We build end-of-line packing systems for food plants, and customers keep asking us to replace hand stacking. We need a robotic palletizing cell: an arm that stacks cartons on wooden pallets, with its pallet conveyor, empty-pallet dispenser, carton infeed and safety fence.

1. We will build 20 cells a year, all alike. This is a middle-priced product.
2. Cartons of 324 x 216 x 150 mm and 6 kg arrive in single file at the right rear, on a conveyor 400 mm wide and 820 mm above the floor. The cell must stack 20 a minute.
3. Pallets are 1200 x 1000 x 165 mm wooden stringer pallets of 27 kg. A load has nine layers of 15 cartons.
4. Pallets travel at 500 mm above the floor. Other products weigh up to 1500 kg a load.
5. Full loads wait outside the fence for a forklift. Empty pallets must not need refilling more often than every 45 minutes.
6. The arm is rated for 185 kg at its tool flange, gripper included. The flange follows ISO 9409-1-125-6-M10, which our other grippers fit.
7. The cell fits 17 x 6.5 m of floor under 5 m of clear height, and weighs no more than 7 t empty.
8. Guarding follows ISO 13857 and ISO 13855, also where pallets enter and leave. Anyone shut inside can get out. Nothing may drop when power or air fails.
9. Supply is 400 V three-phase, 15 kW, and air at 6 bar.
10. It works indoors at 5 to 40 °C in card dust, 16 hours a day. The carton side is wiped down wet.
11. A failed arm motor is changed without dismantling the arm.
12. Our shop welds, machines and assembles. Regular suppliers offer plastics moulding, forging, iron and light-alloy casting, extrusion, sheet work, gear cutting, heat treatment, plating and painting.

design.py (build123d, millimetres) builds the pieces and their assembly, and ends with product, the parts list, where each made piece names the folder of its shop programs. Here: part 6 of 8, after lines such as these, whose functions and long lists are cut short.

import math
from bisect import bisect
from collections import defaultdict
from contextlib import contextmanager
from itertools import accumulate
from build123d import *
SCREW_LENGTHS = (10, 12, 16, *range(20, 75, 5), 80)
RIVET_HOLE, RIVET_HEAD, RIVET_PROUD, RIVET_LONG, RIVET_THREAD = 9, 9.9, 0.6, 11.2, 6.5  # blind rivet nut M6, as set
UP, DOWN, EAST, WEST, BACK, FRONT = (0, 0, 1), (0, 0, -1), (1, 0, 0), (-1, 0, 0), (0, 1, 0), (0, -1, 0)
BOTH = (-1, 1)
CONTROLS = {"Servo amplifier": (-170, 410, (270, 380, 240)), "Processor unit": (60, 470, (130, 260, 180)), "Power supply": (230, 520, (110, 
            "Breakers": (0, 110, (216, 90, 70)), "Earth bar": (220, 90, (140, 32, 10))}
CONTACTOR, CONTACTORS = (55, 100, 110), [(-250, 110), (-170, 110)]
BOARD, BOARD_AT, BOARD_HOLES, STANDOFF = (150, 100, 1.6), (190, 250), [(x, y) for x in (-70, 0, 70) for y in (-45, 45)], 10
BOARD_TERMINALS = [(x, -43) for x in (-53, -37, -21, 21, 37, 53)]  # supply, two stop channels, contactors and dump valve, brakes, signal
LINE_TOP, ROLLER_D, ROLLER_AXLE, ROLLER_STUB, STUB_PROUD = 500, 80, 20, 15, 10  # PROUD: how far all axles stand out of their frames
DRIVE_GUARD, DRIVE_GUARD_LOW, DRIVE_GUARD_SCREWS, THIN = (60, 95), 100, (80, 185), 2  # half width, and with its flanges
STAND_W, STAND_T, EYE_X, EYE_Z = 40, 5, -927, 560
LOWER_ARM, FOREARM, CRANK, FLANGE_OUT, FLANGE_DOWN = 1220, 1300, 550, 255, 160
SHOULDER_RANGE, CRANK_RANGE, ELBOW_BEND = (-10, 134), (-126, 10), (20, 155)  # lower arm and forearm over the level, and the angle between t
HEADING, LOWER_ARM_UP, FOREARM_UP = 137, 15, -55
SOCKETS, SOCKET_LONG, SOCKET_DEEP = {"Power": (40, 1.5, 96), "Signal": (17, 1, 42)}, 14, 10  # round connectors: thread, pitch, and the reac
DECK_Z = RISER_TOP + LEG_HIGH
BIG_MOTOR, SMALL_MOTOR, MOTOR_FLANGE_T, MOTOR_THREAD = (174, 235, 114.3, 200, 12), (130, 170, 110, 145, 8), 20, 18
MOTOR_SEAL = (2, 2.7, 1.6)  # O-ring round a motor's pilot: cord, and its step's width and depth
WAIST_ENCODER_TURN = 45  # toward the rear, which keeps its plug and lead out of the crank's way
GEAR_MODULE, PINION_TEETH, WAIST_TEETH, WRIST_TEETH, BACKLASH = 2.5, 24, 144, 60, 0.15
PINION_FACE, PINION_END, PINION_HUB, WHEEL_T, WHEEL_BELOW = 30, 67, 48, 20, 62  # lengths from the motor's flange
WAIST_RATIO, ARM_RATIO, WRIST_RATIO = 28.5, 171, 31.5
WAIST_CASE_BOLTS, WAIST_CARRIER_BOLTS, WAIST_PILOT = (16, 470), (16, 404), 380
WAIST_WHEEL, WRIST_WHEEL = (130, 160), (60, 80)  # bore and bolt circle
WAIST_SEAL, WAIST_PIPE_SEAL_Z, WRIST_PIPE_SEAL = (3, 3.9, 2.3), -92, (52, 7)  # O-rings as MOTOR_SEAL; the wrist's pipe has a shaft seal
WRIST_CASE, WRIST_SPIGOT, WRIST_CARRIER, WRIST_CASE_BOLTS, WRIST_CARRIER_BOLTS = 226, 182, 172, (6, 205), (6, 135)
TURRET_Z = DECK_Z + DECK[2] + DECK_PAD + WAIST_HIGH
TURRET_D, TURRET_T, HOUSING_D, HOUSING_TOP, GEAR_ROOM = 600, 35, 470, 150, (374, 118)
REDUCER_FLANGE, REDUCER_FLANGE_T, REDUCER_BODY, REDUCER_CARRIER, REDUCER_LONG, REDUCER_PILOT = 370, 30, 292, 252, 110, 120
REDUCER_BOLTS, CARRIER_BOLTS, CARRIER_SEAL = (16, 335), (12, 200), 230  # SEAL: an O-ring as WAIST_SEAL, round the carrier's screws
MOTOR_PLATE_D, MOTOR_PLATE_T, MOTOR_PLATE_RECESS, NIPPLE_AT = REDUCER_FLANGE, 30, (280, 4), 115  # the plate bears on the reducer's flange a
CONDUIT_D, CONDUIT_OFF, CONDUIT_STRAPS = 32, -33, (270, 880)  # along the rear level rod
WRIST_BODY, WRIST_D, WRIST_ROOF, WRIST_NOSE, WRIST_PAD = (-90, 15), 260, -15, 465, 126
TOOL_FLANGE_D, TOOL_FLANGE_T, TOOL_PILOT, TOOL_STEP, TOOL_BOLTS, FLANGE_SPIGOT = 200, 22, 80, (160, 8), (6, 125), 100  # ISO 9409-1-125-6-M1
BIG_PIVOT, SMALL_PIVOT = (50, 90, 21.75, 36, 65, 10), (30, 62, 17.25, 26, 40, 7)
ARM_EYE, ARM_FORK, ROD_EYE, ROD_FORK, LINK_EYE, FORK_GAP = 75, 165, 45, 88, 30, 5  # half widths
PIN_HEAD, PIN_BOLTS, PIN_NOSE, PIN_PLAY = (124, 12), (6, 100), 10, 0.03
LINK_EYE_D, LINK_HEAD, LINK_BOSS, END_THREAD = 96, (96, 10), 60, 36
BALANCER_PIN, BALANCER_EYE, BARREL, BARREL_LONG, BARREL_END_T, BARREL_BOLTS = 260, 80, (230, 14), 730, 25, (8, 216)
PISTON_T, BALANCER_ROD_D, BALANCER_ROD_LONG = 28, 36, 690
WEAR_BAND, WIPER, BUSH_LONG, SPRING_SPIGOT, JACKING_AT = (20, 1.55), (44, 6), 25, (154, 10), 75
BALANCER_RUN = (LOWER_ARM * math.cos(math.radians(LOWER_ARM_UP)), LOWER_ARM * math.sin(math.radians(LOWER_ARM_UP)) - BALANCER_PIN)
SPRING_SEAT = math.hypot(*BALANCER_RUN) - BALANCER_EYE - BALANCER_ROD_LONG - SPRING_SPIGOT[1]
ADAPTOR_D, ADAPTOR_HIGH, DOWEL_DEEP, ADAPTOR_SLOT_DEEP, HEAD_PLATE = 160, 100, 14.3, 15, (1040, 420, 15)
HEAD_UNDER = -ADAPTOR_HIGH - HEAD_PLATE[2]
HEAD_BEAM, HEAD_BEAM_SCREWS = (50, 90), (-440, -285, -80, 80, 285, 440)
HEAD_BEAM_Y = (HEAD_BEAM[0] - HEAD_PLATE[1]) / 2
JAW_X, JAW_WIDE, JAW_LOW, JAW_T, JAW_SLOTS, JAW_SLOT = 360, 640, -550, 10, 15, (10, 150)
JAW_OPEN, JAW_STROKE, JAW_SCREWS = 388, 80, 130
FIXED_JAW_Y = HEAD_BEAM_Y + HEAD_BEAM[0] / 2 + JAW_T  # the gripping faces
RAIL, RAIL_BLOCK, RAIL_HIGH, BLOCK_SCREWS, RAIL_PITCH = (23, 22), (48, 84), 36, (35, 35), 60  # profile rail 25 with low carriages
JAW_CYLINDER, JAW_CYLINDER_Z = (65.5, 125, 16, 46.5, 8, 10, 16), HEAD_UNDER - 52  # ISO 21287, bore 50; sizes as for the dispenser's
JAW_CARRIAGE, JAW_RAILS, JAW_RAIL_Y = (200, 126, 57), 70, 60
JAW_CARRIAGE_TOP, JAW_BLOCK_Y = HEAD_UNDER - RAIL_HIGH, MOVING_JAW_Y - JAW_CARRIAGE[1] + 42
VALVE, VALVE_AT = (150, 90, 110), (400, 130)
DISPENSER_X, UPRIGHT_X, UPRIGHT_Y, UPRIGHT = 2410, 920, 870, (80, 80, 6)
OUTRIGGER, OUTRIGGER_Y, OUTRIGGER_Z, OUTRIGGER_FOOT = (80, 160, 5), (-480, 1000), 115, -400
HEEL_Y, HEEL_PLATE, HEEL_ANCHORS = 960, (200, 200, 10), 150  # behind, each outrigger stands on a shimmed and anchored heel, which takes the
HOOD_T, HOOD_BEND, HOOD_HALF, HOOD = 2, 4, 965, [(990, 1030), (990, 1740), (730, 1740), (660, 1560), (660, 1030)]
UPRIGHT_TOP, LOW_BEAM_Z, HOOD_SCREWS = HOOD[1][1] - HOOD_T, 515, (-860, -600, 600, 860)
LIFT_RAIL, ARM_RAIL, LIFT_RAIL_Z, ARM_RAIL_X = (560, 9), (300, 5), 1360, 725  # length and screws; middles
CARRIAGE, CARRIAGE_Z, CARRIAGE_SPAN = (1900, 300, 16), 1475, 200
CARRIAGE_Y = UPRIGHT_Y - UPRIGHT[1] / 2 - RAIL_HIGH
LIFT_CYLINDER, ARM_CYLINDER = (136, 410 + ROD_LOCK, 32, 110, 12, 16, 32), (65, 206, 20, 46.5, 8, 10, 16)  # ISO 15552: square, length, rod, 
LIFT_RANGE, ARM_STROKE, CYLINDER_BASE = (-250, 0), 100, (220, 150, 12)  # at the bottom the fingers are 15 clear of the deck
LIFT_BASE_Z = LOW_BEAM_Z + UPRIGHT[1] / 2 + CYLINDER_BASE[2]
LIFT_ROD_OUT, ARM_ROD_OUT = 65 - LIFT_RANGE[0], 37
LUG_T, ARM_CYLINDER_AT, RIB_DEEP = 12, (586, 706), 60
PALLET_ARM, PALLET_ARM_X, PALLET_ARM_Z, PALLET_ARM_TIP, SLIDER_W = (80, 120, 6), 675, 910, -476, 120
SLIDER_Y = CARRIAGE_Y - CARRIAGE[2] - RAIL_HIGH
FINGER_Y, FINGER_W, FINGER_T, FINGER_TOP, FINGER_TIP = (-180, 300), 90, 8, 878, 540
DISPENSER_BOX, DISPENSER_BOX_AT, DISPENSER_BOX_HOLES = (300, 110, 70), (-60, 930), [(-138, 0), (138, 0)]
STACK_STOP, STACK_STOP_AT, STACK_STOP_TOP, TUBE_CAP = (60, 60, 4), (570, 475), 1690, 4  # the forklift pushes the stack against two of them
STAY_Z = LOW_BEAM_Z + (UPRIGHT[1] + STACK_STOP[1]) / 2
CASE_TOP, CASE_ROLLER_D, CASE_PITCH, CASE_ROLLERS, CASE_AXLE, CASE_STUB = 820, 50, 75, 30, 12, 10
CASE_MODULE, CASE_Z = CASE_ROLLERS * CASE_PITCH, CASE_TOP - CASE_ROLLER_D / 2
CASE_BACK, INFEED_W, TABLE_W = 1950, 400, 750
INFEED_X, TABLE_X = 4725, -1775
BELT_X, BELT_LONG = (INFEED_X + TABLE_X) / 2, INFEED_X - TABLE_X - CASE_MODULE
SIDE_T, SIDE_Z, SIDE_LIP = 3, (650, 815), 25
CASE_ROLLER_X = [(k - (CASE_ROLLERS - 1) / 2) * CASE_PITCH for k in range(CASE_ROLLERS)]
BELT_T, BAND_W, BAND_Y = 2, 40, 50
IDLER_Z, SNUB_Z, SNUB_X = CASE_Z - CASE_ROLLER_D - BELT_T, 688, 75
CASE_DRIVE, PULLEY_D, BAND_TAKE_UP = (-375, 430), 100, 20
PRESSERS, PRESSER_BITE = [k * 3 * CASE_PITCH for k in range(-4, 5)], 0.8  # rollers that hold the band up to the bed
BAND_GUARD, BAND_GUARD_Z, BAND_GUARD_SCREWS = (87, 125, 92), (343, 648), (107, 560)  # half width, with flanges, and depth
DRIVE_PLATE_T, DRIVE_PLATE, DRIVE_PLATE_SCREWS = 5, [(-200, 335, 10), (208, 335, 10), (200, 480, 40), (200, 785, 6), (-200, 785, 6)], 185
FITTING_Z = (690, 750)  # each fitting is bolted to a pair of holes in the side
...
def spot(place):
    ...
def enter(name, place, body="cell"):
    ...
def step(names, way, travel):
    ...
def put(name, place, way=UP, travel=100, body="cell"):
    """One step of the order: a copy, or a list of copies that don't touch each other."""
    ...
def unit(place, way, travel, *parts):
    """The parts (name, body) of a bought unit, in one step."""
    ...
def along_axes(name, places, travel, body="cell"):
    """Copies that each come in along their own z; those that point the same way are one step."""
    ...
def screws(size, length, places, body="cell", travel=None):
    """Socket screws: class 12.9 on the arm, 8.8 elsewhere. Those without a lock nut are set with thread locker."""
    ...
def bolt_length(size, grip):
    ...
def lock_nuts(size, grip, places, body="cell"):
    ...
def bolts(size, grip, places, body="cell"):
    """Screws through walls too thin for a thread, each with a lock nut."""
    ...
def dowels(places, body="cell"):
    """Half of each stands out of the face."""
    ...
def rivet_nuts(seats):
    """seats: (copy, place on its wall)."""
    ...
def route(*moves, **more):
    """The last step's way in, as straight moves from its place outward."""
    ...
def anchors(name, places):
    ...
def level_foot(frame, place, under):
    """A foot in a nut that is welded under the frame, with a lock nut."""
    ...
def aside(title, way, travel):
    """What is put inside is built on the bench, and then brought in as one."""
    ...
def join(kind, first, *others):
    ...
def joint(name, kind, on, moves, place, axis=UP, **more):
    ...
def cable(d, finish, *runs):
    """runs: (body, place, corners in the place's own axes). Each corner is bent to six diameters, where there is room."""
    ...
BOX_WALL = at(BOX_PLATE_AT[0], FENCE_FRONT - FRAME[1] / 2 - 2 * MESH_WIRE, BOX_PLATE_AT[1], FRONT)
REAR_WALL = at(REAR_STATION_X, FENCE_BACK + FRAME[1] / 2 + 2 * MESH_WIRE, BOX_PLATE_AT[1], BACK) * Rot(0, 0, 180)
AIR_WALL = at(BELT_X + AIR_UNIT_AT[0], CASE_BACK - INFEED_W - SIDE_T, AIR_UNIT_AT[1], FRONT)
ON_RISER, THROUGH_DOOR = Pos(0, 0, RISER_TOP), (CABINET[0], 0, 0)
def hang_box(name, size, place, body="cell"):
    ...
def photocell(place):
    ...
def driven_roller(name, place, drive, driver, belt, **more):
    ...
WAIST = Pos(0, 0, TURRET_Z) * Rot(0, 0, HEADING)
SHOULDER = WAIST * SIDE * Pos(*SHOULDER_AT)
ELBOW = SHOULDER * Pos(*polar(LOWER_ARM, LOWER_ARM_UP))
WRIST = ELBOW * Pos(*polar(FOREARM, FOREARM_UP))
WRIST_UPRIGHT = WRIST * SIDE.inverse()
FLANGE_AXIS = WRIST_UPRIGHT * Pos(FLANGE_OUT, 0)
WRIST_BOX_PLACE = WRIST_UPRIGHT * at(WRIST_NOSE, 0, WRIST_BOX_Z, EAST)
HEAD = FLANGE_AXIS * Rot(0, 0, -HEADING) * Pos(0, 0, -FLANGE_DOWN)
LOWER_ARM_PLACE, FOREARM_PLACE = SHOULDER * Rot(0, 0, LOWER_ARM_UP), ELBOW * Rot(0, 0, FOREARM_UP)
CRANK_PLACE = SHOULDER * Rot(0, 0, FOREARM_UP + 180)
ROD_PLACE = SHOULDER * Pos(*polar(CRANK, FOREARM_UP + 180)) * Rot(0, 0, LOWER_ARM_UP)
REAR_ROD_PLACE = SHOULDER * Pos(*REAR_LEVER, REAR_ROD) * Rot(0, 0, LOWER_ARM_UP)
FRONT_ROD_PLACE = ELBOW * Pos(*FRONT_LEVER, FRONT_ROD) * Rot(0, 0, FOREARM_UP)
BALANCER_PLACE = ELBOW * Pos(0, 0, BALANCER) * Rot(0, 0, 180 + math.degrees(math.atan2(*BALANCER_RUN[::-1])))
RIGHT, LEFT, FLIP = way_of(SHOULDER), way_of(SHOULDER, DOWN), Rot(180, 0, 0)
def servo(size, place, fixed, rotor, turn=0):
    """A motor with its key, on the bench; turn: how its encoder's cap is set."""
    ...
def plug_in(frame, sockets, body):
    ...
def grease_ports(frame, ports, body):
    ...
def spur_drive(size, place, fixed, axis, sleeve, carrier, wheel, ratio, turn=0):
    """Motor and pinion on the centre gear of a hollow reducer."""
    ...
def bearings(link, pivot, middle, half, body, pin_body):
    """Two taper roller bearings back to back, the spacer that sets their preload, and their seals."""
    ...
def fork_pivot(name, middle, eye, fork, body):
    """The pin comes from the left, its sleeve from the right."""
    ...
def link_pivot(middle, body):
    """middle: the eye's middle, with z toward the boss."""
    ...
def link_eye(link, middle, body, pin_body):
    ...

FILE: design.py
def erect_waist():
    gear = WAIST * Rot(0, 0, 180 / WAIST_TEETH)  # a gap of the wheel faces a tooth of the pinion
    case, carrier, sleeve = enter("Waist reducer case", Pos(0, 0, TURRET_Z)), enter("Waist reducer carrier", WAIST, "turret"), enter("Waist reducer input", gear, "waist input")
    with aside("waist reducer", UP, 40):  # its two dowels stand in its own holes, and enter the slots of pedestal and turret
        step([case, carrier, sleeve], UP, 40)
        dowels([Pos(0, 0, DECK_Z) * DECK_SLOT * at(0, 0, 0, DOWN)])
        dowels([dowel_between(WAIST_CARRIER_BOLTS, WAIST)], "turret")
    put("Vent plug", WAIST * WAIST_DRAIN_PORT, DOWN, body="turret")
    route((0, 0, -200), (900, 0, 0))
    put("Waist pipe O ring", WAIST * Pos(0, 0, WAIST_PIPE_SEAL_Z), DOWN, 20, "turret")
    put("Waist O ring", WAIST * Pos(0, 0, WAIST_SEAL[2] / 2), UP, 20, "turret")
    screws(12, 80, ring(*WAIST_CASE_BOLTS, at(0, 0, DECK_Z, DOWN)))
    wheel = put("Waist gear", gear * Pos(0, 0, WAIST_GEAR_Z), UP, 30, "waist input")
    screws(6, 35, ring(6, WAIST_WHEEL[1], gear * Pos(0, 0, WAIST_GEAR_Z + WHEEL_T)), "waist input")
    turret = put("Turret", WAIST, UP, 150, "turret")
    screws(12, 120, ring(*WAIST_CARRIER_BOLTS, WAIST * at(0, 0, -100, DOWN)), "turret")
    route((0, 0, -200), (900, 0, 0))
    join("press", turret, put("Waist pipe", WAIST * Pos(0, 0, HOUSING_TOP), UP, 260, "turret"))
    grease_ports(WAIST, TURRET_GREASE, "turret")
    screws(12, 20, [WAIST * p for p in STOP_SCREWS], "turret")
    joint("waist", "hinge", "cell", "turret", WAIST, range=[-HEADING - 90, 270 - HEADING])
    joint("waist input", "hinge", "turret", "waist input", WAIST)
    pair = spur_drive("Arm", WAIST * Pos(*WAIST_MOTOR_AT, HOUSING_TOP), "turret", "waist", sleeve, carrier, wheel, -WAIST_RATIO, WAIST_ENCODER_TURN)
    DRIVES.append({"joint": "waist", "by": pair, "rated": 4900, "peak": 12250, "speed": 140, "brake": True})
    put("Battery box", WAIST * SIDE * at(*BATTERY_AT, TOWER_BOSS[0] + 5, DOWN), LEFT, 30, "turret")
    screws(6, 20, [WAIST * p * Pos(0, 0, 10) for p in BATTERY_SCREWS], "turret")


def shoulder_drive(face, link, axis, body):
    """face: the cheek's outer face; link: the place of what the carrier is screwed to."""
    out, rotor = way_of(face), f"{axis} rotor"
    clocked = Location(Plane(face.position, x_dir=way_of(link, EAST), z_dir=out))
    case, carrier, gear = enter("Arm reducer case", face, "turret"), enter("Arm reducer carrier", clocked, body), enter("Arm reducer input", face, rotor)
    put("Carrier O ring", face * Pos(0, 0, WAIST_SEAL[2] / 2 - REDUCER_LONG), out, 130, body)
    with aside("arm reducer", out, 130):
        step([case, carrier, gear], out, 130)
        dowels([dowel_between(CARRIER_BOLTS, clocked * Pos(0, 0, -REDUCER_LONG)) * at(0, 0, 0, DOWN)], body)
    screws(16, 120, ring(*CARRIER_BOLTS, clocked * Pos(0, 0, -20)), body)
    put("Flange O ring", face * Pos(0, 0, -1.2), out, 10, "turret")
    put("Motor plate", face, out, 30, "turret")
    screws(12, 80, ring(*REDUCER_BOLTS, face * Pos(0, 0, MOTOR_PLATE_T)), "turret")
    grease_ports(face, PLATE_GREASE, "turret")
    with aside("motor", out, 80):
        pair = servo("Arm", face * Pos(0, 0, MOTOR_PLATE_T), "turret", rotor)
    screws(12, 35, [face * p for p in motor_holes(BIG_MOTOR, MOTOR_PLATE_T + MOTOR_FLANGE_T)], "turret")
    plug_in(face * Pos(0, 0, MOTOR_PLATE_T), [encoder_socket(BIG_MOTOR), power_socket(BIG_MOTOR)], "turret")
    route([-SOCKET_LONG * v for v in out], (0, 0, -70), [500 * v for v in out])
    COUPLES.append({"follows": rotor, "drive": axis, "ratio": ARM_RATIO * (1 if Vector(out).dot(Vector(RIGHT)) > 0 else -1), "between": [gear, carrier], "unit": True})
    DRIVES.append({"joint": axis, "by": pair, "rated": 5390, "peak": 13475, "speed": 140, "brake": True})


def erect_arm():
    joint("shoulder", "hinge", "turret", "lower arm", SHOULDER, range=[a - LOWER_ARM_UP for a in SHOULDER_RANGE], after={"crank": SHOULDER_RANGE[0] - ELBOW_BEND[0] - FOREARM_UP})
    joint("crank", "hinge", "turret", "crank", SHOULDER, range=[a - FOREARM_UP for a in CRANK_RANGE], after={"shoulder": CRANK_RANGE[1] + ELBOW_BEND[0] - LOWER_ARM_UP})
    put("Lower arm", LOWER_ARM_PLACE, UP, 500, "lower arm")
    shoulder_drive(WAIST * CHEEK_FACES[0], LOWER_ARM_PLACE, "shoulder", "lower arm")
    put("Crank", CRANK_PLACE, way_of(CRANK_PLACE, EAST), 450, "crank")
    shoulder_drive(WAIST * CHEEK_FACES[1], CRANK_PLACE, "crank", "crank")

    with aside("forearm", way_of(LOWER_ARM_PLACE, EAST), 300):
        link = put("Forearm", FOREARM_PLACE, body="forearm")
        bearings(link, BIG_PIVOT, ELBOW, ARM_EYE, "forearm", "lower arm")
        bearings(link, BIG_PIVOT, WRIST, ARM_EYE, "forearm", "wrist")
    shaft = LOWER_ARM_PLACE * at(LOWER_ARM, 0, 0, DOWN)
    put("Elbow shaft", shaft, RIGHT, 500, "lower arm")
    screws(8, 25, ring(*PIN_BOLTS, shaft * at(0, 0, -ARM_FORK - PIN_HEAD[1], DOWN)), "lower arm")
    put("Elbow spacer", shaft * Pos(0, 0, ring_back(BIG_PIVOT, ARM_EYE)), LEFT, 270, "lower arm")
    with aside("elbow plate", LEFT, 160):
        bearings(put("Elbow plate", ELBOW, body="elbow plate"), BIG_PIVOT, shaft * Pos(0, 0, PLATE_MID), ARM_EYE, "elbow plate", "lower arm")
    put("Elbow cap", shaft * Pos(0, 0, PLATE_MID), LEFT, 30, "lower arm")
    screws(16, 45, [shaft * Pos(0, 0, PLATE_MID + ARM_EYE + 12)], "lower arm")
    joint("elbow", "hinge", "lower arm", "forearm", ELBOW)
    joint("elbow plate", "hinge", "lower arm", "elbow plate", ELBOW * Pos(0, 0, -PLATE_MID))

    crank_pin, tail_pin = CRANK_PLACE * Pos(CRANK, 0), FOREARM_PLACE * Pos(-CRANK, 0)
    with aside("drive rod", way_of(CRANK_PLACE, EAST), 200):
        link = put("Drive rod", ROD_PLACE, body="drive rod")
        bearings(link, BIG_PIVOT, crank_pin, ROD_EYE, "drive rod", "crank")
        bearings(link, BIG_PIVOT, tail_pin, ROD_EYE, "drive rod", "forearm")
    fork_pivot("Rod", crank_pin, ROD_EYE, ROD_FORK, "crank")
    fork_pivot("Rod", tail_pin, ROD_EYE, ROD_FORK, "forearm")
    joint("drive rod", "hinge", "crank", "drive rod", crank_pin)
    LOOPS.append({"between": ["drive rod", "forearm"], "at": spot(tail_pin), "axis": RIGHT})

    housing = put("Wrist", WRIST_UPRIGHT, way_of(FOREARM_PLACE, EAST), 200, "wrist")
    fork_pivot("Wrist", WRIST, ARM_EYE, ARM_FORK, "wrist")
    joint("wrist", "hinge", "forearm", "wrist", WRIST)

    gear = FLANGE_AXIS * Rot(0, 0, 180 / WRIST_TEETH)
    with aside("wrist reducer", DOWN, 100):
        case, carrier, sleeve = enter("Wrist reducer case", FLANGE_AXIS, "wrist"), enter("Wrist reducer carrier", HEAD * Pos(0, 0, FLANGE_DOWN), "flange"), enter("Wrist reducer input", gear, "flange input")
        step([case, carrier, sleeve], UP, 10)
        put("Wrist O ring", FLANGE_AXIS * Pos(0, 0, WRIST_BODY[0] + MOTOR_SEAL[2] / 2), UP, 30, "wrist")
        wheel = put("Wrist gear", gear * Pos(0, 0, WRIST_GEAR_Z), UP, 30, "flange input")
        screws(6, 35, ring(6, WRIST_WHEEL[1], gear * Pos(0, 0, WRIST_GEAR_Z + WHEEL_T)), "flange input")
    screws(10, 40, [WRIST_UPRIGHT * p * Pos(0, 0, 20) for p in WRIST_CASE_HOLES], "wrist")
    join("press", housing, put("Wrist pipe", FLANGE_AXIS * Pos(0, 0, WRIST_BODY[1]), UP, 160, "wrist"))
    join("press", carrier, put("Wrist pipe seal", FLANGE_AXIS * WRIST_SEAL_SEAT, DOWN, 20, "flange"))
    grease_ports(WRIST_UPRIGHT, WRIST_GREASE, "wrist")
    put("Vent plug", WRIST_UPRIGHT * WRIST_DRAIN_PORT, DOWN, 12, "wrist")
    joint("flange", "hinge", "wrist", "flange", HEAD, range=[-360, 360])
    joint("flange input", "hinge", "wrist", "flange input", FLANGE_AXIS)
    pair = spur_drive("Wrist", WRIST_UPRIGHT * Pos(*WRIST_MOTOR_AT, WRIST_BODY[1]), "wrist", "flange", sleeve, carrier, wheel, WRIST_RATIO)
    DRIVES.append({"joint": "flange", "by": pair, "rated": 490, "peak": 1225, "speed": 305, "brake": True})
    put("Tool flange", HEAD, DOWN, 30, "flange")
    screws(10, 30, ring(*WRIST_CARRIER_BOLTS, HEAD * at(0, 0, 11, DOWN), 15), "flange")
    put("Wrist box", WRIST_BOX_PLACE, way_of(WRIST_UPRIGHT, EAST), 30, "wrist")
    screws(6, 20, [WRIST_UPRIGHT * p * Pos(0, 0, 10) for p in WRIST_BOX_SCREWS], "wrist")
    plug_in(WRIST_BOX_PLACE, [TOOL_SOCKET], "wrist")

    for name, place, long, first, last in (("Rear level rod", REAR_ROD_PLACE, LOWER_ARM, "turret", "elbow plate"), ("Front level rod", FRONT_ROD_PLACE, FOREARM, "elbow plate", "wrist")):
        body = name.lower()
        eyes = [(place * Pos(x, 0) * (FLIP if holder == "elbow plate" else Pos()), holder) for x, holder in ((0, first), (long, last))]
        with aside("level rod", way_of(place, BACK), 150):
            link = put(name, place, body=body)
            for middle, holder in eyes:
                link_eye(link, middle, body, holder)
        for middle, holder in eyes:
            link_pivot(middle, holder)
        joint(body, "hinge", first, body, place)
        LOOPS.append({"between": [body, last], "at": spot(eyes[1][0]), "axis": RIGHT})
    straps = [enter("Conduit strap", REAR_ROD_PLACE * Pos(x, 0), "rear level rod") for x in CONDUIT_STRAPS]
    BENCH[-1].append({"put": straps, "in_place": "tied"})
    join("tie", "Rear level rod-1", *straps)


def erect_balancer():
    axis, span = BALANCER_PLACE * at(0, 0, 0, EAST), math.hypot(*BALANCER_RUN)
    out, back = way_of(axis), way_of(axis, DOWN)
    front, rear = axis * at(0, 0, BALANCER_EYE + BARREL_END_T, DOWN), axis * Pos(0, 0, BALANCER_EYE + BARREL_END_T + BARREL_LONG)
    pin = BALANCER_PLACE * Pos(span, 0) * Rot(0, 180, 0)
    with aside("balancer", RIGHT, 200):
        link_eye(put("Balancer eye", BALANCER_PLACE, body="balancer"), BALANCER_PLACE, "balancer", "lower arm")
        put("Balancer head", front, out, 30, "balancer")
        screws(20, 55, [axis * Pos(0, 0, BALANCER_EYE + BARREL_END_T + 3)], "balancer")
        put("Balancer barrel", axis * Pos(0, 0, BALANCER_EYE + BARREL_END_T), out, 40, "balancer")
        screws(8, 40, ring(*BARREL_BOLTS, front * Pos(0, 0, BARREL_END_T)), "balancer")
        with aside("balancer rod", out, 520):
            put("Balancer rod", axis * Pos(0, 0, SPRING_SEAT + SPRING_SPIGOT[1]), body="balancer rod")
            put("Balancer piston", piston := axis * Pos(0, 0, SPRING_SEAT - PISTON_T), back, 20, "balancer rod")
            BENCH[-1].append({"put": [enter("Wear band", piston, "balancer rod")], "in_place": "wound"})
            screws(20, 65, [axis * at(0, 0, SPRING_SEAT - PISTON_T, DOWN)], "balancer rod")
        spring = put("Balancer spring", axis * Pos(0, 0, SPRING_SEAT), out, 720)
        with aside("balancer gland", out, 300):
            join("press", put("Balancer gland", rear, body="balancer"), put("Balancer bush", rear * Pos(0, 0, GLAND_NOSE), back, 30, "balancer"),
                 put("Rod wiper", rear * Pos(0, 0, BARREL_END_T), out, 20, "balancer"))
        screws(8, 40, ring(*BARREL_BOLTS, rear * Pos(0, 0, BARREL_END_T)), "balancer")
        along_axes("Grease nipple", [front * at(0, 0, 0, DOWN) * BARREL_PORT, rear * GLAND_PORT], 12, "balancer")
        put("Breather", front * BREATHER_PORT, back, 12, "balancer")
        screws(16, 35, [front * hole for hole in JACKING_HOLES], "balancer")
        put("Balancer stud", axis * Pos(0, 0, span - BALANCER_EYE + 25), out, 40, "balancer rod")
        link_eye(put("Balancer eye", pin, out, 40, "balancer rod"), pin, "balancer rod", "turret")
    put("Link cap", BALANCER_PLACE * Pos(0, 0, LINK_EYE + FORK_GAP), RIGHT, 12, "lower arm")
    screws(16, 40, [BALANCER_PLACE * Pos(0, 0, LINK_EYE + FORK_GAP + LINK_HEAD[1])], "lower arm")
    link_pivot(pin, "turret")
    joint("balancer", "hinge", "lower arm", "balancer", BALANCER_PLACE)
    joint("balancer rod", "slide", "balancer", "balancer rod", rear, range=[round(LOWER_ARM - BALANCER_PIN - span) - 2, 115])
    LOOPS.append({"between": ["balancer rod", "turret"], "at": spot(pin), "axis": RIGHT})
    SPRINGS.append({"copy": spring, "from": ["balancer rod", spot(axis * Pos(0, 0, SPRING_SEAT))], "to": ["balancer", spot(rear * Pos(0, 0, -3))]})

def erect_head():
    top = HEAD * Pos(0, 0, -ADAPTOR_HIGH)
    put("Dowel pin", HEAD * Pos(*TOOL_DOWEL, -DOWEL_DEEP), DOWN, 30, "flange")
    with aside("adaptor", DOWN, 30):
        adaptor = put("Head adaptor", HEAD, body="flange")
        join("press", adaptor, *put("Dowel pin", [top * p * Pos(0, 0, 1 - HEAD_PLATE[2]) for p in HEAD_DOWELS], DOWN, 30, "flange"))
    with aside("head", DOWN, 30):
        put("Head plate", top, body="flange")
        put("Head beam", HEAD, DOWN, 20, "flange")
        screws(10, 35, [top * Pos(x, HEAD_BEAM_Y) for x in HEAD_BEAM_SCREWS], "flange")
        for s, jaw in zip(BOTH, ("left jaw", "right jaw")):
            place = HEAD * Pos(s * JAW_X, 0)
            put("Fixed jaw", place, DOWN, 100, "flange")
            screws(8, 25, [place * p for p in FIXED_JAW_SCREWS], "flange")
            for rail in JAW_RAIL_PLACES:
                guide_rail("Arm", place * rail, [JAW_RAIL_Y - JAW_BLOCK_Y], "flange", jaw)
            nose = place * at(0, FIXED_JAW_Y + JAW_CYLINDER[1], JAW_CYLINDER_Z, BACK)
            pair = unit(nose, DOWN, 100, ("Jaw cylinder", "flange"), ("Jaw cylinder rod", jaw))
            screws(8, 70, [place * p for p in CYLINDER_SCREWS], "flange")
            put("Jaw carriage", place, DOWN, 60, jaw)
            screws(6, 65, [place * p for p in JAW_BLOCK_SCREWS], jaw)
            put("Moving jaw", place, BACK, 20, jaw)
            screws(8, 25, [place * p for p in MOVING_JAW_SCREWS], jaw)
            screws(10, 150, [place * JAW_ROD_SCREW], jaw)
            joint(jaw, "slide", "flange", jaw, nose, DOWN, range=[0, JAW_STROKE])
            DRIVES.append({"joint": jaw, "by": pair, "rated": 1057, "peak": 1057, "speed": 200})  # it grips on the return stroke
            valve = top * Pos(s * VALVE_AT[0], VALVE_AT[1])
            put("Valve block", valve, UP, 20, "flange")
            screws(6, 35, [valve * Pos(x, y, 20) for x, y in VALVE_HOLES], "flange")
            plug_in(valve, [VALVE_SOCKET], "flange")
    screws(10, 130, ring(*TOOL_BOLTS, HEAD * at(0, 0, HEAD_UNDER, DOWN)), "flange")


DISPENSER, PALLET_ARMS = Pos(DISPENSER_X, 0), ("left pallet arm", "right pallet arm")


def erect_dispenser():
    heels = {s: DISPENSER * Pos(s * UPRIGHT_X, HEEL_Y) for s in BOTH}
    with aside("dispenser frame", BACK, 1400):
        beams = put("Outrigger", [DISPENSER * Pos(s * UPRIGHT_X, 0, OUTRIGGER_Z) for s in BOTH])
        posts = put("Upright", [DISPENSER * Pos(s * UPRIGHT_X, UPRIGHT_Y, UPRIGHT_FOOT) for s in BOTH])
        for beam, post, s in zip(beams, posts, BOTH):
            join("weld", beam, post, put("Outrigger cap", DISPENSER * at(s * UPRIGHT_X, OUTRIGGER_Y[0], OUTRIGGER_Z + OUTRIGGER[1] / 2, FRONT), FRONT, 20))
            level_foot(beam, DISPENSER * Pos(s * UPRIGHT_X, OUTRIGGER_FOOT), OUTRIGGER_Z)
            join("weld", put("Heel", heels[s] * Pos(0, 0, HEEL_PLATE[2]), DOWN, 20), beam, sole := put("Heel plate", heels[s], DOWN, 20))
            MOUNTED.append(sole)
        low, top = put("Cross beam", [DISPENSER * Pos(0, UPRIGHT_Y, z) for z in (LOW_BEAM_Z, UPRIGHT_TOP - UPRIGHT[1] / 2)], BACK, 100)
        join("weld", low, *posts, put("Cylinder base", DISPENSER * Pos(0, UPRIGHT_Y, LIFT_BASE_Z - CYLINDER_BASE[2])))
        join("weld", top, *posts)
        for s in BOTH:
            stop = DISPENSER * Pos(s * STACK_STOP_AT[0], STACK_STOP_AT[1])
            stay = put("Stop stay", stop * at(0, STACK_STOP[1] / 2, STAY_Z, BACK), UP, 30)
            post = put("Stack stop", stop * Pos(0, 0, STAY_Z - STACK_STOP[1] / 2), FRONT, 30)
            join("weld", stay, low, post)
            join("weld", post, put("Stop cap", stop * Pos(0, 0, STACK_STOP_TOP - TUBE_CAP), UP, 20))
        join("weld", post, put("Stack eye bracket", DISPENSER, BACK, 20))
    anchors("Anchor M12", [p for heel in heels.values() for p in square(HEEL_ANCHORS, HEEL_ANCHORS, heel)])
    barrel = DISPENSER * Pos(0, UPRIGHT_Y, LIFT_BASE_Z + LIFT_CYLINDER[1])
    pair = unit(barrel, BACK, 200, ("Lift cylinder", "cell"), ("Lift cylinder rod", "lift"))
    screws(12, 30, square(LIFT_CYLINDER[3], LIFT_CYLINDER[3], DISPENSER * at(0, UPRIGHT_Y, LIFT_BASE_Z - CYLINDER_BASE[2], DOWN)))
    joint("lift", "slide", "cell", "lift", barrel, range=list(LIFT_RANGE))
    DRIVES.append({"joint": "lift", "by": pair, "rated": 7363, "peak": 7363, "speed": 80, "brake": True})
    for s in BOTH:
        rail = DISPENSER * at(s * UPRIGHT_X, CARRIAGE_Y + RAIL_HIGH, LIFT_RAIL_Z, FRONT)
        guide_rail("Lift", rail, [CARRIAGE_Z - LIFT_RAIL_Z + k * CARRIAGE_SPAN / 2 for k in BOTH], "cell", "lift")
    back, lug_z = DISPENSER * at(0, CARRIAGE_Y, CARRIAGE_Z, FRONT), LIFT_BASE_Z + LIFT_CYLINDER[1] + LIFT_ROD_OUT
    face = back * Pos(0, 0, CARRIAGE[2])
    with aside("carriage", FRONT, 100):
        carriage = put("Carriage plate", back, body="lift")
        join("weld", carriage, put("Lift lug", DISPENSER * Pos(0, CARRIAGE_Y, lug_z), BACK, 20, "lift"))
        for s in BOTH:
            join("weld", carriage, put("Cylinder lug", lug_place(s, ARM_CYLINDER_AT[0], CARRIAGE_Y - CARRIAGE[2]), FRONT, 20, "lift"))
    screws(6, 25, [p for place in LIFT_BLOCKS for p in square(*BLOCK_SCREWS, face * place)], "lift")
    screws(16, 35, [DISPENSER * Pos(0, UPRIGHT_Y, lug_z + LUG_T)], "lift")
    for s, arm in zip(BOTH, PALLET_ARMS):
        out, middle = (s, 0, 0), DISPENSER * Pos(s * PALLET_ARM_X, 0, PALLET_ARM_Z)
        for k in BOTH:
            rail = face * Pos(s * ARM_RAIL_X, k * CARRIAGE_SPAN / 2) * Rot(0, 0, -90 * s)
            guide_rail("Arm", rail, [PALLET_ARM_X - ARM_RAIL_X], "lift", arm)
        nose = DISPENSER * at(s * ARM_CYLINDER_AT[0], ARM_CYLINDER_AT[1], CARRIAGE_Z, out)
        pair = unit(nose, (-s, 0, 0), 80, ("Spreading cylinder", "lift"), ("Spreading cylinder rod", arm))
        screws(8, 25, square(ARM_CYLINDER[3], ARM_CYLINDER[3], nose * Pos(0, 0, LUG_T)), "lift")
        slider = face * Pos(s * PALLET_ARM_X, 0, RAIL_HIGH)
        with aside("pallet arm", out, 200):
            piece = put("Slider", slider, body=arm)
            beam = put("Pallet arm", middle, FRONT, 20, arm)
            rib = put("Slider rib", lug_place(s, ARM_CYLINDER_AT[0] + ARM_ROD_OUT, SLIDER_Y - LUG_T), (-s, 0, 0), 20, arm)
            join("weld", piece, beam, rib)
            join("weld", beam, rib, put("Pallet arm cap", middle * at(0, PALLET_ARM_TIP, 0, FRONT), FRONT, 20, arm))
            put("Pallet finger", [middle * Pos(0, y) * Rot(0, 0, 90 - 90 * s) for y in FINGER_Y], UP, 120, arm)
            screws(6, 16, [middle * Pos(0, y, FINGER_T) * p for y in FINGER_Y for p in FINGER_HOLES], arm)
        screws(6, 20, [p for k in BOTH for p in square(*BLOCK_SCREWS, slider * Pos(0, k * CARRIAGE_SPAN / 2, LUG_T))], arm)
        screws(10, 25, [nose * Pos(0, 0, ARM_ROD_OUT + LUG_T)], arm)
        joint(arm, "slide", "lift", arm, nose, range=[0, ARM_STROKE])
        DRIVES.append({"joint": arm, "by": pair, "rated": 990, "peak": 1178, "speed": 150})
    with aside("hood", UP, 750):
        hood = put("Hood", DISPENSER)
        join("weld", hood, put("Hood back", DISPENSER, BACK, 20))
        for x, way in ((HOOD_HALF, EAST), (-HOOD_HALF - HOOD_T, WEST)):
            join("weld", hood, put("Hood side", DISPENSER * at(x, 0, 0, EAST), way, 20))
        put("Dispenser box", box := DISPENSER * Pos(*DISPENSER_BOX_AT, HOOD[1][1]), UP, 20)
        bolts(5, 10 + HOOD_T, [box * Pos(x, y, 10) for x, y in DISPENSER_BOX_HOLES])
    screws(6, 10, [DISPENSER * Pos(x, UPRIGHT_Y, HOOD[1][1]) for x in HOOD_SCREWS])
    photocell(DISPENSER * STACK_EYE_FACE)


def lug_place(side, x, y):
    """A lug that stands out toward the front, with its near face at x."""
    return DISPENSER * Location(Plane((side * x - LUG_T * (side < 0), y, CARRIAGE_Z), x_dir=UP, z_dir=EAST))


def guide_rail(kind, rail, spots, fixed, moving):
    """A rail with its carriages. Every second screw goes in while they are slid over the other holes."""
    size, length = (LIFT_RAIL, 20) if kind == "Lift" else (ARM_RAIL, 25)
    blocks, holes = {enter(f"{kind} block", rail * Pos(0, y), moving): y for y in spots}, rail_holes(size, RAIL[1] - 9)
    step([enter(f"{kind} rail", rail, fixed), *blocks], way_of(rail), 30)
    for now, later in ((holes[::2], holes[1::2]), (holes[1::2], holes[2:-1:2])):
        screws(6, length, [rail * p for p in now], fixed, 50)
        BENCH[-1][-1]["aside"] = {name: way_of(rail, (0, min((p.position.Y - y for p in later), key=abs), 0)) for name, y in blocks.items()}


def case_sides(x, wide):
    """The front and the back side."""
    return Pos(x, CASE_BACK - wide), Pos(x, CASE_BACK) * Rot(0, 0, 180)


def close_frame(side, spacer, front, wide, spacers):
    put(spacer, [front * at(x, 0, SPACER_Z, BACK) for x in spacers], FRONT, 30)
    put(side, front, FRONT, 40)
    screws(8, 16, [front * at(x, y, SPACER_Z, way) for x in spacers for y, way in ((-SIDE_T, FRONT), (wide + SIDE_T, BACK))])


def from_below(side, z, beside=0):
    """The way to a side's inner face, past its lip and the band; beside: how far it steps round a tie."""
    route(way_of(side, (0, 13, 0)), (0, 0, SPACER_Z - z), way_of(side, (beside, 80, 0)), (0, 0, -200))


def fitting_bolts(place, thick, levels=FITTING_Z, beside=0):
    """place: on a side, at the fitting."""
    for z in levels:
        head, grip = [place * at(0, -SIDE_T - thick, z, FRONT)], thick + SIDE_T
        if z == FITTING_Z[1] and abs(place.position.X - BELT_X) < BELT_LONG / 2:
            screws(6, next(n for n in SCREW_LENGTHS if n > grip + RIVET_PROUD + RIVET_LONG), head, travel=150)
            continue
        screws(6, bolt_length(6, grip), head, travel=150)
        lock_nuts(6, grip, head)
        from_below(place, z, beside)


def case_eye(place):
    put("Case eye stand", place, FRONT, 20)
    fitting_bolts(place, STAND_T)
    photocell(place * at(0, *CASE_EYE, BACK) * Rot(0, 0, 180))


def leg_post(side, x, foot):
    """A post with its sleeves, plug and foot, on the bench."""
    place = side * Pos(x, -SIDE_T - CASE_POST[0] / 2)
    post = put("Case post", place, way_of(side, FRONT), 30)
    join("weld", post, *along_axes("Post sleeve", [place * hole for hole in POST_HOLES], CASE_POST[0] + 2))
    join("press", post, put("Tube plug", place, UP, 15))
    base = put(foot, place, DOWN, 160)
    join("clamp" if foot == "Bipod" else "press", post, base)
    if foot == "Bipod":
        join("press", post, put("Tube plug", place * at(0, 0, sum(CASE_POST_Z), DOWN), DOWN, 15))
    MOUNTED.append(base)
    return post


def case_leg(side, x, foot="Tube foot"):
    with aside("leg", way_of(side, FRONT), 30):
        leg_post(side, x, foot)
    fitting_bolts(side * Pos(x, 0), CASE_POST[0])


def jack(side, x, toward):
    """toward: the way along the side to the tail drum."""
    tip = side * at(toward * (BELT_ENDS - DRUM_AXLE / 2), JACK_Y, DRUM_Z, (-toward, 0, 0))
    with aside("jack", way_of(side, FRONT), 40):
        put("Jack block", side * Pos(x, 0))
        put("Jack screw", tip * Pos(0, 0, JACK_LONG), way_of(tip), JACK_LONG)
        put("Nut M8", side * at(x + toward * JACK_BLOCK[0] / 2, JACK_Y, DRUM_Z, (toward, 0, 0)), way_of(tip, DOWN), JACK_LONG)
    fitting_bolts(side * Pos(x, 0), JACK_BLOCK[1])


def close_underside(name, sides, walls, stations, travel):
    """sides and walls: the places and the copies of a frame's front and back."""
    rivet_nuts([(wall, side * seat) for side, wall, s in zip(sides, walls, (1, -1)) for seat in pan_seats([s * x for x in stations])])
    put(name, sides[0], DOWN, travel)
    screws(6, 16, [sides[0] * hole for hole in pan_holes(stations)])


def roller_section(name, x, wide):
    front, back = case_sides(x, wide)
    drive, band = f"{name.lower()} drive", f"Drive band-{len(PLACES['Drive band']) + 1}"
    wall, pulley = front * at(CASE_DRIVE[0], -SIDE_T, 0, FRONT), f"Infeed pulley-{len(PLACES['Infeed pulley']) + 1}"
    with aside("roller section", UP, 100):
        join("snap", put("Roller side", back), put("Side cover", back * COVER_SEAT, BACK, 20))
        spots = [(a, CASE_Z) for a in CASE_ROLLER_X[1:-1]] + [(CASE_DRIVE[0] + s * SNUB_X, SNUB_Z) for s in BOTH] + [(a, IDLER_Z + PRESSER_BITE) for a in PRESSERS]
        put(f"{name} roller", [front * at(a, wide / 2, z, BACK) for a, z in spots], FRONT, 30)
        for a in mirrored(CASE_ROLLER_X[:1]):
            for z in (CASE_Z, IDLER_Z):
                driven_roller(f"{name} end roller", front * at(a, wide / 2, z, BACK), drive, pulley, band, crossed=z == CASE_Z)
        close_frame("Roller side", f"{name} spacer", front, wide, CASE_SPACERS)
        join("snap", f"Roller side-{len(PLACES['Roller side'])}", put("Side cover", front * COVER_SEAT, FRONT, 20))
        put("Drive plate", wall, FRONT, 20)
        put("Knob", knob := front * KNOB_SEAT * Pos(0, 0, DRIVE_PLATE_T), FRONT, 30)
        lock_nuts(6, DRIVE_PLATE_T + SIDE_T, [knob])
        route((0, 60, 0), (0, 0, -400))
        for s in BOTH:
            fitting_bolts(front * Pos(CASE_DRIVE[0] + s * DRIVE_PLATE_SCREWS, 0), DRIVE_PLATE_T)
        shaft = wall * Pos(0, CASE_DRIVE[1], DRIVE_PLATE_T)
        put("Infeed motor", shaft, FRONT, 20)
        screws(8, 16, [shaft * p * Pos(0, 0, DRIVE_PLATE_T) for p in GEARMOTOR_HOLES])
        put("Infeed pulley", shaft, BACK, 150, drive)
        BENCH[-1].append({"put": [enter("Drive band", front * Pos(0, BAND_Y))], "in_place": "wound"})
        put("Band guard", front * Pos(CASE_DRIVE[0], 0), BACK, 120)
        bolts(6, DRIVE_PLATE_T + THIN, [wall * Pos(s * BAND_GUARD_SCREWS[0], BAND_GUARD_SCREWS[1], DRIVE_PLATE_T) for s in BOTH])
    joint(drive, "hinge", "cell", drive, shaft, DOWN)
    DRIVES.append({"joint": drive, "by": [f"Infeed motor-{len(PLACES['Infeed motor'])}", pulley], "rated": 28, "peak": 56, "speed": 480})
    return front, back


def erect_infeed():
    table = case_sides(TABLE_X, TABLE_W)
    for x in mirrored(CASE_LEGS[:1]):
        with aside("trestle", UP, 100):
            join("weld", put("Table tie", table[0] * Pos(x, 0)), leg_post(table[0], x, "Table foot"), leg_post(table[1], -x, "Table foot"))
    anchors("Anchor M10", [foot * Pos(FOOT_LUG[0], 0) for foot in PLACES["Table foot"]])
    roller_section("Table", TABLE_X, TABLE_W)
    route((0, 0, 250), (0, -TABLE_W - 150, 0))  # in under the head, and down between the posts
    for side in table:
        for x in mirrored(CASE_LEGS[:1]):
            fitting_bolts(side * Pos(x, 0), CASE_POST[0], beside=math.copysign(15, x))
    wall = Pos(TABLE_X, CASE_BACK)
    put("Backstop", wall)
    route((0, 2 * STUB_PROUD, 0), (0, 0, 100))
    for x in BACKSTOP_SCREWS:
        fitting_bolts(table[1] * Pos(-x, 0), SIDE_T, FITTING_Z[1:])
    case_eye(table[0] * Pos(-SWITCH_X, 0))

    belt = case_sides(BELT_X, INFEED_W)
    with aside("belt section", UP, 100):
        put("Belt side", belt[1])
        drum = belt[0] * at(-BELT_ENDS, INFEED_W / 2, DRUM_Z, BACK)
        pair = unit(drum, FRONT, 60, ("Drum motor axle", "cell"), ("Drum motor", "belt drive"))
        driven_roller("Tail drum", belt[0] * at(BELT_ENDS, INFEED_W / 2, DRUM_Z, BACK), "belt drive", pair[1], "Infeed belt-1")
        for side in belt:
            with aside("bed", FRONT, 30):
                bed = put("Belt bed", side)
                rivet_nuts([(bed, side * p) for p in BED_HOLES])
        put("Infeed belt", belt[0] * Pos(0, INFEED_W / 2), FRONT, INFEED_W)
        close_frame("Belt side", "Infeed spacer", belt[0], INFEED_W, BELT_SPACERS)
        for side, s in zip(belt, (1, -1)):
            put("Drum holder", holder := side * at(-s * BELT_ENDS, -SIDE_T, 0, FRONT), way_of(holder), 60)
            bolts(6, DRUM_HOLDER[2] + SIDE_T, [holder * hole for hole in HOLDER_HOLES])
            from_below(side, HOLDER_SCREWS[1])
            jack(side, -s * COUNT_EYE_X, s)
    joint("belt drive", "hinge", "cell", "belt drive", drum)
    DRIVES.append({"joint": "belt drive", "by": pair, "rated": 11, "peak": 22, "speed": 1090, "brake": True})  # nearly twice the rollers' speed, which parts touching cartons by 190 for the counting eye
    for side in belt:
        for s in BOTH:
            case_leg(side, s * BELT_LEGS)

    front, back = roller_section("Infeed", INFEED_X, INFEED_W)
    case_leg(front, -CASE_LEGS[0])
    case_leg(front, -CASE_LEGS[1], "Bipod")
    case_leg(back, CASE_LEGS[1], "Bipod")
    for side, s in ((belt[0], 1), (belt[1], 1), (belt[1], -1)):
        put("Joint plate", splice := side * at(BELT_LONG / 2 * s, -SIDE_T, FITTING_Z[0], FRONT), way_of(splice), 20)
        screws(6, 10, [splice * p * Pos(0, 0, SIDE_T) for p in JOINT_HOLES])
        from_below(side, FITTING_Z[0])
    switch = front * at(-SWITCH_X, -SIDE_T, sum(FITTING_Z) / 2, FRONT)
    put("Motor switch", switch, FRONT, 20)
    fitting_bolts(front * Pos(-SWITCH_X, 0), 10)
    duct = Pos(0, CASE_BACK - INFEED_W - SIDE_T, INFEED_DUCT_Z)
    put("Infeed duct", duct, BACK, 30)
    screws(6, 55, [duct * p * Pos(0, 0, CASE_POST[0]) for p in INFEED_DUCT_HOLES])
    stations = [BELT_X + x for x in BELT_BRACKETS] + [INFEED_X + s * GUIDE_BRACKET_X for s in BOTH]
    for y, turn, way in ((CASE_BACK - INFEED_W, 0, 1), (CASE_BACK, 180, -1)):
        for start in (BELT_X - BELT_LONG / 2, BELT_X - BELT_LONG / 2 + CASE_GUIDE[1]):
            brackets = [Pos(x, y) * Rot(0, 0, turn) for x in stations if start < x < start + CASE_GUIDE[1]]
            with aside("guide", (0, -way, 0), 60):
                clamps = put("Guide bracket", brackets)
                join("clamp", put("Case guide", at(start + 1, y + way * CASE_GUIDE_AT[0], CASE_GUIDE_AT[1], EAST), EAST, CASE_GUIDE[1]), *clamps)
            for bracket in brackets:
                fitting_bolts(bracket, 10)
    case_eye(belt[0] * Pos(COUNT_EYE_X, 0))
    put("Air unit", AIR_WALL, FRONT, 20)
    for x in AIR_SCREWS:
        fitting_bolts(belt[0] * Pos(AIR_UNIT_AT[0] + x, 0), 4, FITTING_Z[:1])
    for station in (belt[1] * Pos(-COUNT_EYE_X, 0), back * Pos(SWITCH_X, 0)):  # inside, by the pick table; and outside the fence
        put("Stop box", box := station * at(0, -SIDE_T, sum(FITTING_Z) / 2, FRONT), BACK, 20)
        fitting_bolts(station, 10)
        put("Stop button", box * STOP_BOX_SEAT, BACK, 30)
    close_underside("Tail pan", belt, ("Belt side-2", "Belt side-1"), TAIL_PAN_SCREWS, 100)
    close_underside("Roller pan", (front, back), ("Roller side-4", "Roller side-3"), PAN_SCREWS, 315)


def fence_panel(place, width, low=PANEL_LOW, body="cell", locked=False):
    """A welded frame with its mesh; place is the centre of the post at its start."""
    x0, x1, half = PANEL_EDGE + FRAME[0] / 2, width - PANEL_EDGE - FRAME[0] / 2, FRAME[0] / 2
    name, along = "Panel stile" if low == PANEL_LOW else "Short stile", way_of(place, EAST)
    first = put(name, place * Pos(x0, 0, low), body=body)
    rails = put(f"Panel rail {width}", [place * at(x0 + half, 0, z, EAST) for z in (low + half, PANEL_MID, PANEL_TOP - half)], along, 30, body)
    last = put(name, place * Pos(x1, 0, low) * Rot(0, 0, 0 if locked else 180), along, 30, body)
    wires = put(f"Mesh {width}" if low == PANEL_LOW else f"Mesh short {width}", place * Pos(x0 + half - MESH_LAP, -half, low + FRAME[0] - MESH_LAP), way_of(place, FRONT), 30, body)
    join("weld", first, *rails)
    join("weld", last, *rails)
    join("weld", wires, first, last)
    return first, last


def fence_door(place, post, width, hand=1):
    """A leaf on two lift-off hinges; place is the centre of its post, and the leaf lies toward hand * x.
    A right leaf has the lock; a left one has its actuator, is bolted to the header from inside, and opens second."""
    number = len(PLACES["Door hinge pin"] + PLACES["Left hinge pin"]) // len(DOOR_HINGES) + 1
    name, hinge_name = f"door {number}", "Door hinge" if hand > 0 else "Left hinge"
    hinges = [place * Pos(hand * HINGE_AXIS[0], HINGE_AXIS[1], z) for z in DOOR_HINGES]
    edge = place * Pos(hand * (DOOR_GAP + width - PANEL_EDGE), 0, PANEL_SCREWS[1] - DOOR_DROP) * Rot(0, 180, 0)
    with aside("door", way_of(place, FRONT), 150):
        stiles = fence_panel(place * Pos(DOOR_GAP if hand > 0 else -DOOR_GAP - width, 0, -DOOR_DROP), width, body=name, locked=hand > 0)
        grip = place * Pos(hand * (DOOR_GAP + width - PANEL_EDGE - DOOR_HANDLE[0] / 2 - 4), -FRAME[1] / 2, DOOR_HANDLE_Z)
        join("weld", stiles[hand > 0], put("Door handle", grip, way_of(place, FRONT), 20, name))
        if hand > 0:
            unit(edge * Pos(FRAME[0], 0), way_of(place, BACK), 60, ("Door lock", name), ("Escape release", name))
            screws(6, 12, [edge * at(FRAME[0] - FRAME[2], 0, 0, WEST)], name, 40)
        else:
            stile_back = place * Pos(-SHOOT_X, FRAME[1] / 2)
            shoot = unit(stile_back, way_of(place, BACK), 40, ("Shoot bolt case", name), ("Shoot bolt", "shoot bolt"))
            join("weld", stiles[0], shoot[0])
            joint("shoot bolt", "slide", name, "shoot bolt", stile_back * Pos(0, SHOOT_OFF, SHOOT_CASE_Z), DOWN, range=[0, SHOOT_THROW], holds_by=shoot)
        for hinge in hinges:
            pin, socket = unit(hinge, way_of(place, FRONT), 40, (f"{hinge_name} pin", "cell"), (f"{hinge_name} socket", name))
            join("weld", post, pin)
            join("weld", stiles[hand < 0], socket)
    if hand < 0:
        join("weld", "Wide door header-1", put("Door keep", place * Pos(-DOUBLE_LEAF, FRAME[1] / 2), UP, 100))
        put("Lock actuator", edge, way_of(place, BACK), 60, name)
        panel_screws([head := edge * at(-FRAME[2], 0, 0, WEST)], way_of(place, (0, 40, 0)), name)
        lock_nuts(6, FRAME[2] + ACTUATOR_FOOT, [head], name)
        route(way_of(edge, (10, 0, 0)), way_of(place, (0, -40, 0)))
    joint(name, "hinge", "cell", name, hinges[0], (0, 0, -hand), range=[0, 100], lifts_off=True, holds_by="hand", **({"after": {f"door {number - 1}": 100, "shoot bolt": SHOOT_THROW}} if hand < 0 else {}))


def panel_screws(places, inward, body="cell"):
    screws(6, 16, places, body)
    route(way_of(places[0], (0, 0, FRAME[0] + 17)), inward)


def bay_seats(kind, width, place):
    """Where a bay's posts have rivet nuts."""
    end = place * Pos(width, 0)
    if kind == "door":
        return [(place, at(0, -POST[1] / 2, PANEL_SCREWS[1], FRONT)) if width == 2 * DOUBLE_LEAF else (end, at(-POST[0] / 2, 0, PANEL_SCREWS[1], WEST))]
    return [(post, at(s * POST[0] / 2, 0, z, (s, 0, 0))) for post, s in ((place, 1), (end, -1)) for z in (PANEL_SCREWS[kind == "short"], PANEL_SCREWS[2])]


def ground_spot(place):
    return round(place.position.X), round(place.position.Y)

def erect_fence():
    posts, bays = {}, []
    for start, heading, steps in FENCE_RUNS:
        place = Pos(*start) * Rot(0, 0, heading)
        for item in [*steps, None]:
            key = ground_spot(place)
            if key not in posts and key != HUNG_POST:
                with aside("post", UP, 100):
                    foot = put("Post foot", place * Rot(0, 0, 90))
                    posts[key] = put("Fence post", place * Pos(0, 0, POST_FOOT[2]))
                    join("weld", posts[key], foot, put("Post cap", place * Pos(0, 0, FENCE_HIGH - POST_CAP)))
                anchors("Anchor M10", [place * Pos(0, s * POST_ANCHORS / 2) for s in BOTH])
            if item:
                kind, width = item if isinstance(item, tuple) else ("panel", item)
                bays.append((kind, width, place))
                place = place * Pos(width, 0)
    seats = [(ground_spot(post), post * seat) for bay in bays for post, seat in bay_seats(*bay)] + SCREEN_SEATS
    rivet_nuts([(posts[key], seat) for key, seat in seats if key != HUNG_POST])
    for kind, width, place in bays:
        end, faces = place * Pos(width, 0), [post * seat * Pos(0, 0, RIVET_PROUD) for post, seat in bay_seats(kind, width, place)]
        if kind == "door":
            double = width == 2 * DOUBLE_LEAF
            put("Wide door header" if double else "Door header", place * Location(Plane((-POST[0] / 2, 0, FENCE_HIGH + FRAME[0] / 2), x_dir=UP, z_dir=EAST)))
            screws(6, 8, [p * Pos(0, 0, FENCE_HIGH + FRAME[2]) for p in (place, end)], travel=40)
            if not double:
                put("Lock actuator", end * Pos(-PANEL_EDGE, 0, PANEL_SCREWS[1]) * Rot(0, 180, 0), way_of(place, BACK), 60)
                screws(6, 20, [faces[0] * Pos(0, 0, ACTUATOR_FOOT)])
            fence_door(place, posts[ground_spot(place)], DOUBLE_LEAF if double else DOOR_LEAF)
            if double:
                fence_door(end, posts[ground_spot(end)], DOUBLE_LEAF, -1)
                put("Request box", faces[0], FRONT, 20)
                screws(6, 16, [faces[0] * Pos(0, 0, 4)])
            continue
        with aside("panel", way_of(place, BACK), 60):
            fence_panel(place, width, PANEL_SHORT if kind == "short" else PANEL_LOW)
        heads = [face * Pos(0, 0, FRAME[2]) for face in faces]
        panel_screws(heads[:2], way_of(place, (0, 40, 0)))
        if ground_spot(end) == HUNG_POST:
            with aside("post", way_of(place, EAST), 60):
                join("weld", post := put("Hung post", Pos(*HUNG_POST, PANEL_SHORT)), put("Post cap", Pos(*HUNG_POST, FENCE_HIGH - POST_CAP)))
                rivet_nuts([(post, seat) for key, seat in seats if key == HUNG_POST])
        panel_screws(heads[2:], way_of(place, (0, 40, 0)))
    put("Infeed screen", at(SCREEN_POSTS[0][0] + POST[0] / 2 + RIVET_PROUD, 0, 0, EAST))
    route((30, 0, 0), (0, SCREEN_POSTS[1][1] - SCREEN_POSTS[0][1], 0))
    screws(6, 16, [seat * Pos(0, 0, RIVET_PROUD + SCREEN_T) for _, seat in SCREEN_SEATS])


def erect_stations():
    """Stop, reset and the selectors are worked from the aisle. By the rear door are a stop, the entry request and the teach pendant."""
    for wall, name in ((BOX_WALL, "Reset box"), (REAR_WALL, "Pendant holder")):
        put("Box plate", wall, way_of(wall), 30)
        put("Mesh clamp", [wall * Pos(s * BOX_PLATE_SCREWS[0] / 2, 0, -2 * MESH_WIRE - MESH_CLAMP_T) for s in BOTH], way_of(wall, DOWN), 40)
        screws(6, 20, square(*BOX_PLATE_SCREWS, wall * Pos(0, 0, BOX_PLATE[2])))
        box = hang_box(name, RESET_BOX, left := wall * Pos(*RESET_BOX_AT, BOX_PLATE[2]))
        hang_box("Button box", BUTTON_BOX, station := wall * Pos(*BUTTON_BOX_AT, BOX_PLATE[2]))
        put("Stop button", station * STOP_BUTTON_AT, way_of(wall), 30)
    join("rests", put("Teach pendant", left, UP, PENDANT_CUP + 10), box)
    seats = muting_seats(1)
    post = barrier_post(UNLOAD_POST, seats)
    put("Stop box", box := post * at(0, BARRIER[1] / 2 + RIVET_PROUD, MUTING_Z, BACK) * Rot(0, 0, 180), way_of(box), 20)
    screws(6, 25, [post * seat * Pos(0, 0, RIVET_PROUD + 10) for seat in seats], travel=STOP_BOX[2] + 20)
    put("Stop button", box * STOP_BOX_SEAT, way_of(box), 30)


def barrier_post(where, seats):
    """where: x, y and heading; seats: where it has rivet nuts."""
    place = Pos(*where[:2]) * Rot(0, 0, where[2])
    with aside("barrier", UP, 100):
        foot = put("Barrier foot", place)
        join("weld", post := put("Barrier post", place * Pos(0, 0, BARRIER_FOOT[2])), foot, put("Barrier cap", place * Pos(0, 0, BARRIER_HIGH - POST_CAP)))
        rivet_nuts([(post, place * seat) for seat in seats])
    MOUNTED.append(foot)
    anchors("Anchor M10", square(BARRIER_ANCHORS, BARRIER_ANCHORS, place))
    return place


def erect_light_barriers():
    for x, y, heading in BARRIER_POSTS:
        muting = muting_seats(-heading // 90) if x < FENCE_LEFT else []
        place = barrier_post((x, y, heading), [*(at(BARRIER[0] / 2, 0, z, EAST) for z in CURTAIN_SCREWS), *muting])
        put("Light curtain", place * Pos(BARRIER[0] / 2 + RIVET_PROUD, 0), way_of(place, EAST), 40)
        screws(6, 45, [place * at(BARRIER[0] / 2 + RIVET_PROUD + CURTAIN[0], 0, z, EAST) for z in CURTAIN_SCREWS])
        if muting:
            put("Muting arm", at(x + BARRIER[1] / 2 + RIVET_PROUD, y, MUTING_Z, EAST) * Rot(0, 0, heading - 90), EAST, 20)
            screws(6, 16, [place * seat * Pos(0, 0, RIVET_PROUD + 4) for seat in muting])


def pile(body, on, pieces, *moves, **more):
    """Work that lies on a conveyor or on the dispenser's fingers, each piece on the one before."""
    names = []
    for name, place in pieces:
        names.append(put(name, place, UP, 200, body))
        if moves and len(names) == 1:
            route(*moves, **more)
    for lower, upper in zip(names, names[1:]):
        join("rests", upper, lower)
    joint(body, "slide", on, body, Pos(*spot(pieces[0][1])), range=[0, 30], loose=True)
    return names


def erect_work():
    forklift = (0, 0, 60), (0, -2500, 0)
    pile("waiting pallet", "cell", [("Stringer pallet", Pos(WAITING_X, STACK_Y, LINE_TOP))], (DISPENSER_X - WAITING_X, 0, 0), *forklift)
    pile("released pallet", "cell", [("Stringer pallet", Pos(DISPENSER_X, STACK_Y, LINE_TOP))], *forklift)
    low, opened = FINGER_TOP + BOARD_T - PALLET[2], {copy: [s * ARM_STROKE, 0, 0] for s, arm in zip(BOTH, PALLET_ARMS) for copy in BODIES[arm]}
    pile("pallet stack", "lift", [("Stringer pallet", Pos(DISPENSER_X, STACK_Y, low + k * PALLET[2])) for k in range(STACK_LIFTED)], *forklift, aside=opened)
    for body, x, layers in (("full load", FULL_X, FULL_LAYERS), ("growing load", BUILD_X, BUILD_LAYERS)):
        levels = [Pos(x, STACK_Y, LINE_TOP + PALLET[2] + k * CARTON[2]) * Rot(0, 0, 180 * (k % 2)) for k in range(layers + 1)]
        names = pile(body, "cell", [("Stringer pallet", Pos(x, STACK_Y, LINE_TOP)), *(("Carton layer", level) for level in levels[:-1])])
    for carton in put("Carton", [levels[-1] * p for k, p in enumerate(layer_pattern()) if k < 7 or 9 <= k < 12], UP, 200, body):
        join("rests", carton, names[-1])
    for k, x in enumerate(INFEED_CARTONS):
        pile(f"carton {k + 1}", "cell", [("Carton", Pos(x, CASE_BACK - INFEED_W / 2, CASE_TOP))])


POWER, SIGNAL, FIELD, AIR, EARTH = "#d8501e rubber", "black rubber", "#8b8d92 rubber", "#2a62b8 plastic", "#9ab82a plastic"


def lead(d, finish, *corners, place=Location()):
    cable(d, finish, ("cell", place, corners))


def plug(name, along=0):
    """Where a lead meets a unit on the cabinet's back wall."""
    y, z, size = CONTROLS[name] if name in CONTROLS else (*CONTACTORS[name], CONTACTOR)
    return y + along, z - size[1] / 2 + 16, size[2] + 12


def terminal(k):
    return BOARD_AT[0] + BOARD_TERMINALS[k][0], BOARD_AT[1] + BOARD_TERMINALS[k][1], STANDOFF + 12


def in_cabinet(point):
    return tuple((ON_RISER * BACK_WALL * Pos(*point)).position)


def leave_cabinet(name, start, reach):
    """From a point in the cabinet through the lead's own way in the rear wall, and out as far as y = reach."""
    x, _, z = (ON_RISER * ENTRY_SEAT * ENTRY_WAYS[name]).position
    start = in_cabinet(start)
    return [start, (start[0] + 90, *start[1:]), (x, 200, z), (x, reach, z)]


def from_plug(frame, where, reach):
    """A lead's first stretch, straight out of its plug."""
    place, kind = where
    return frame * place, [(0, 0, SOCKETS[kind][2] + z) for z in (0, reach)]


def into_plug(frame, where, reach):
    place, corners = from_plug(frame, where, reach)
    return place, corners[::-1]
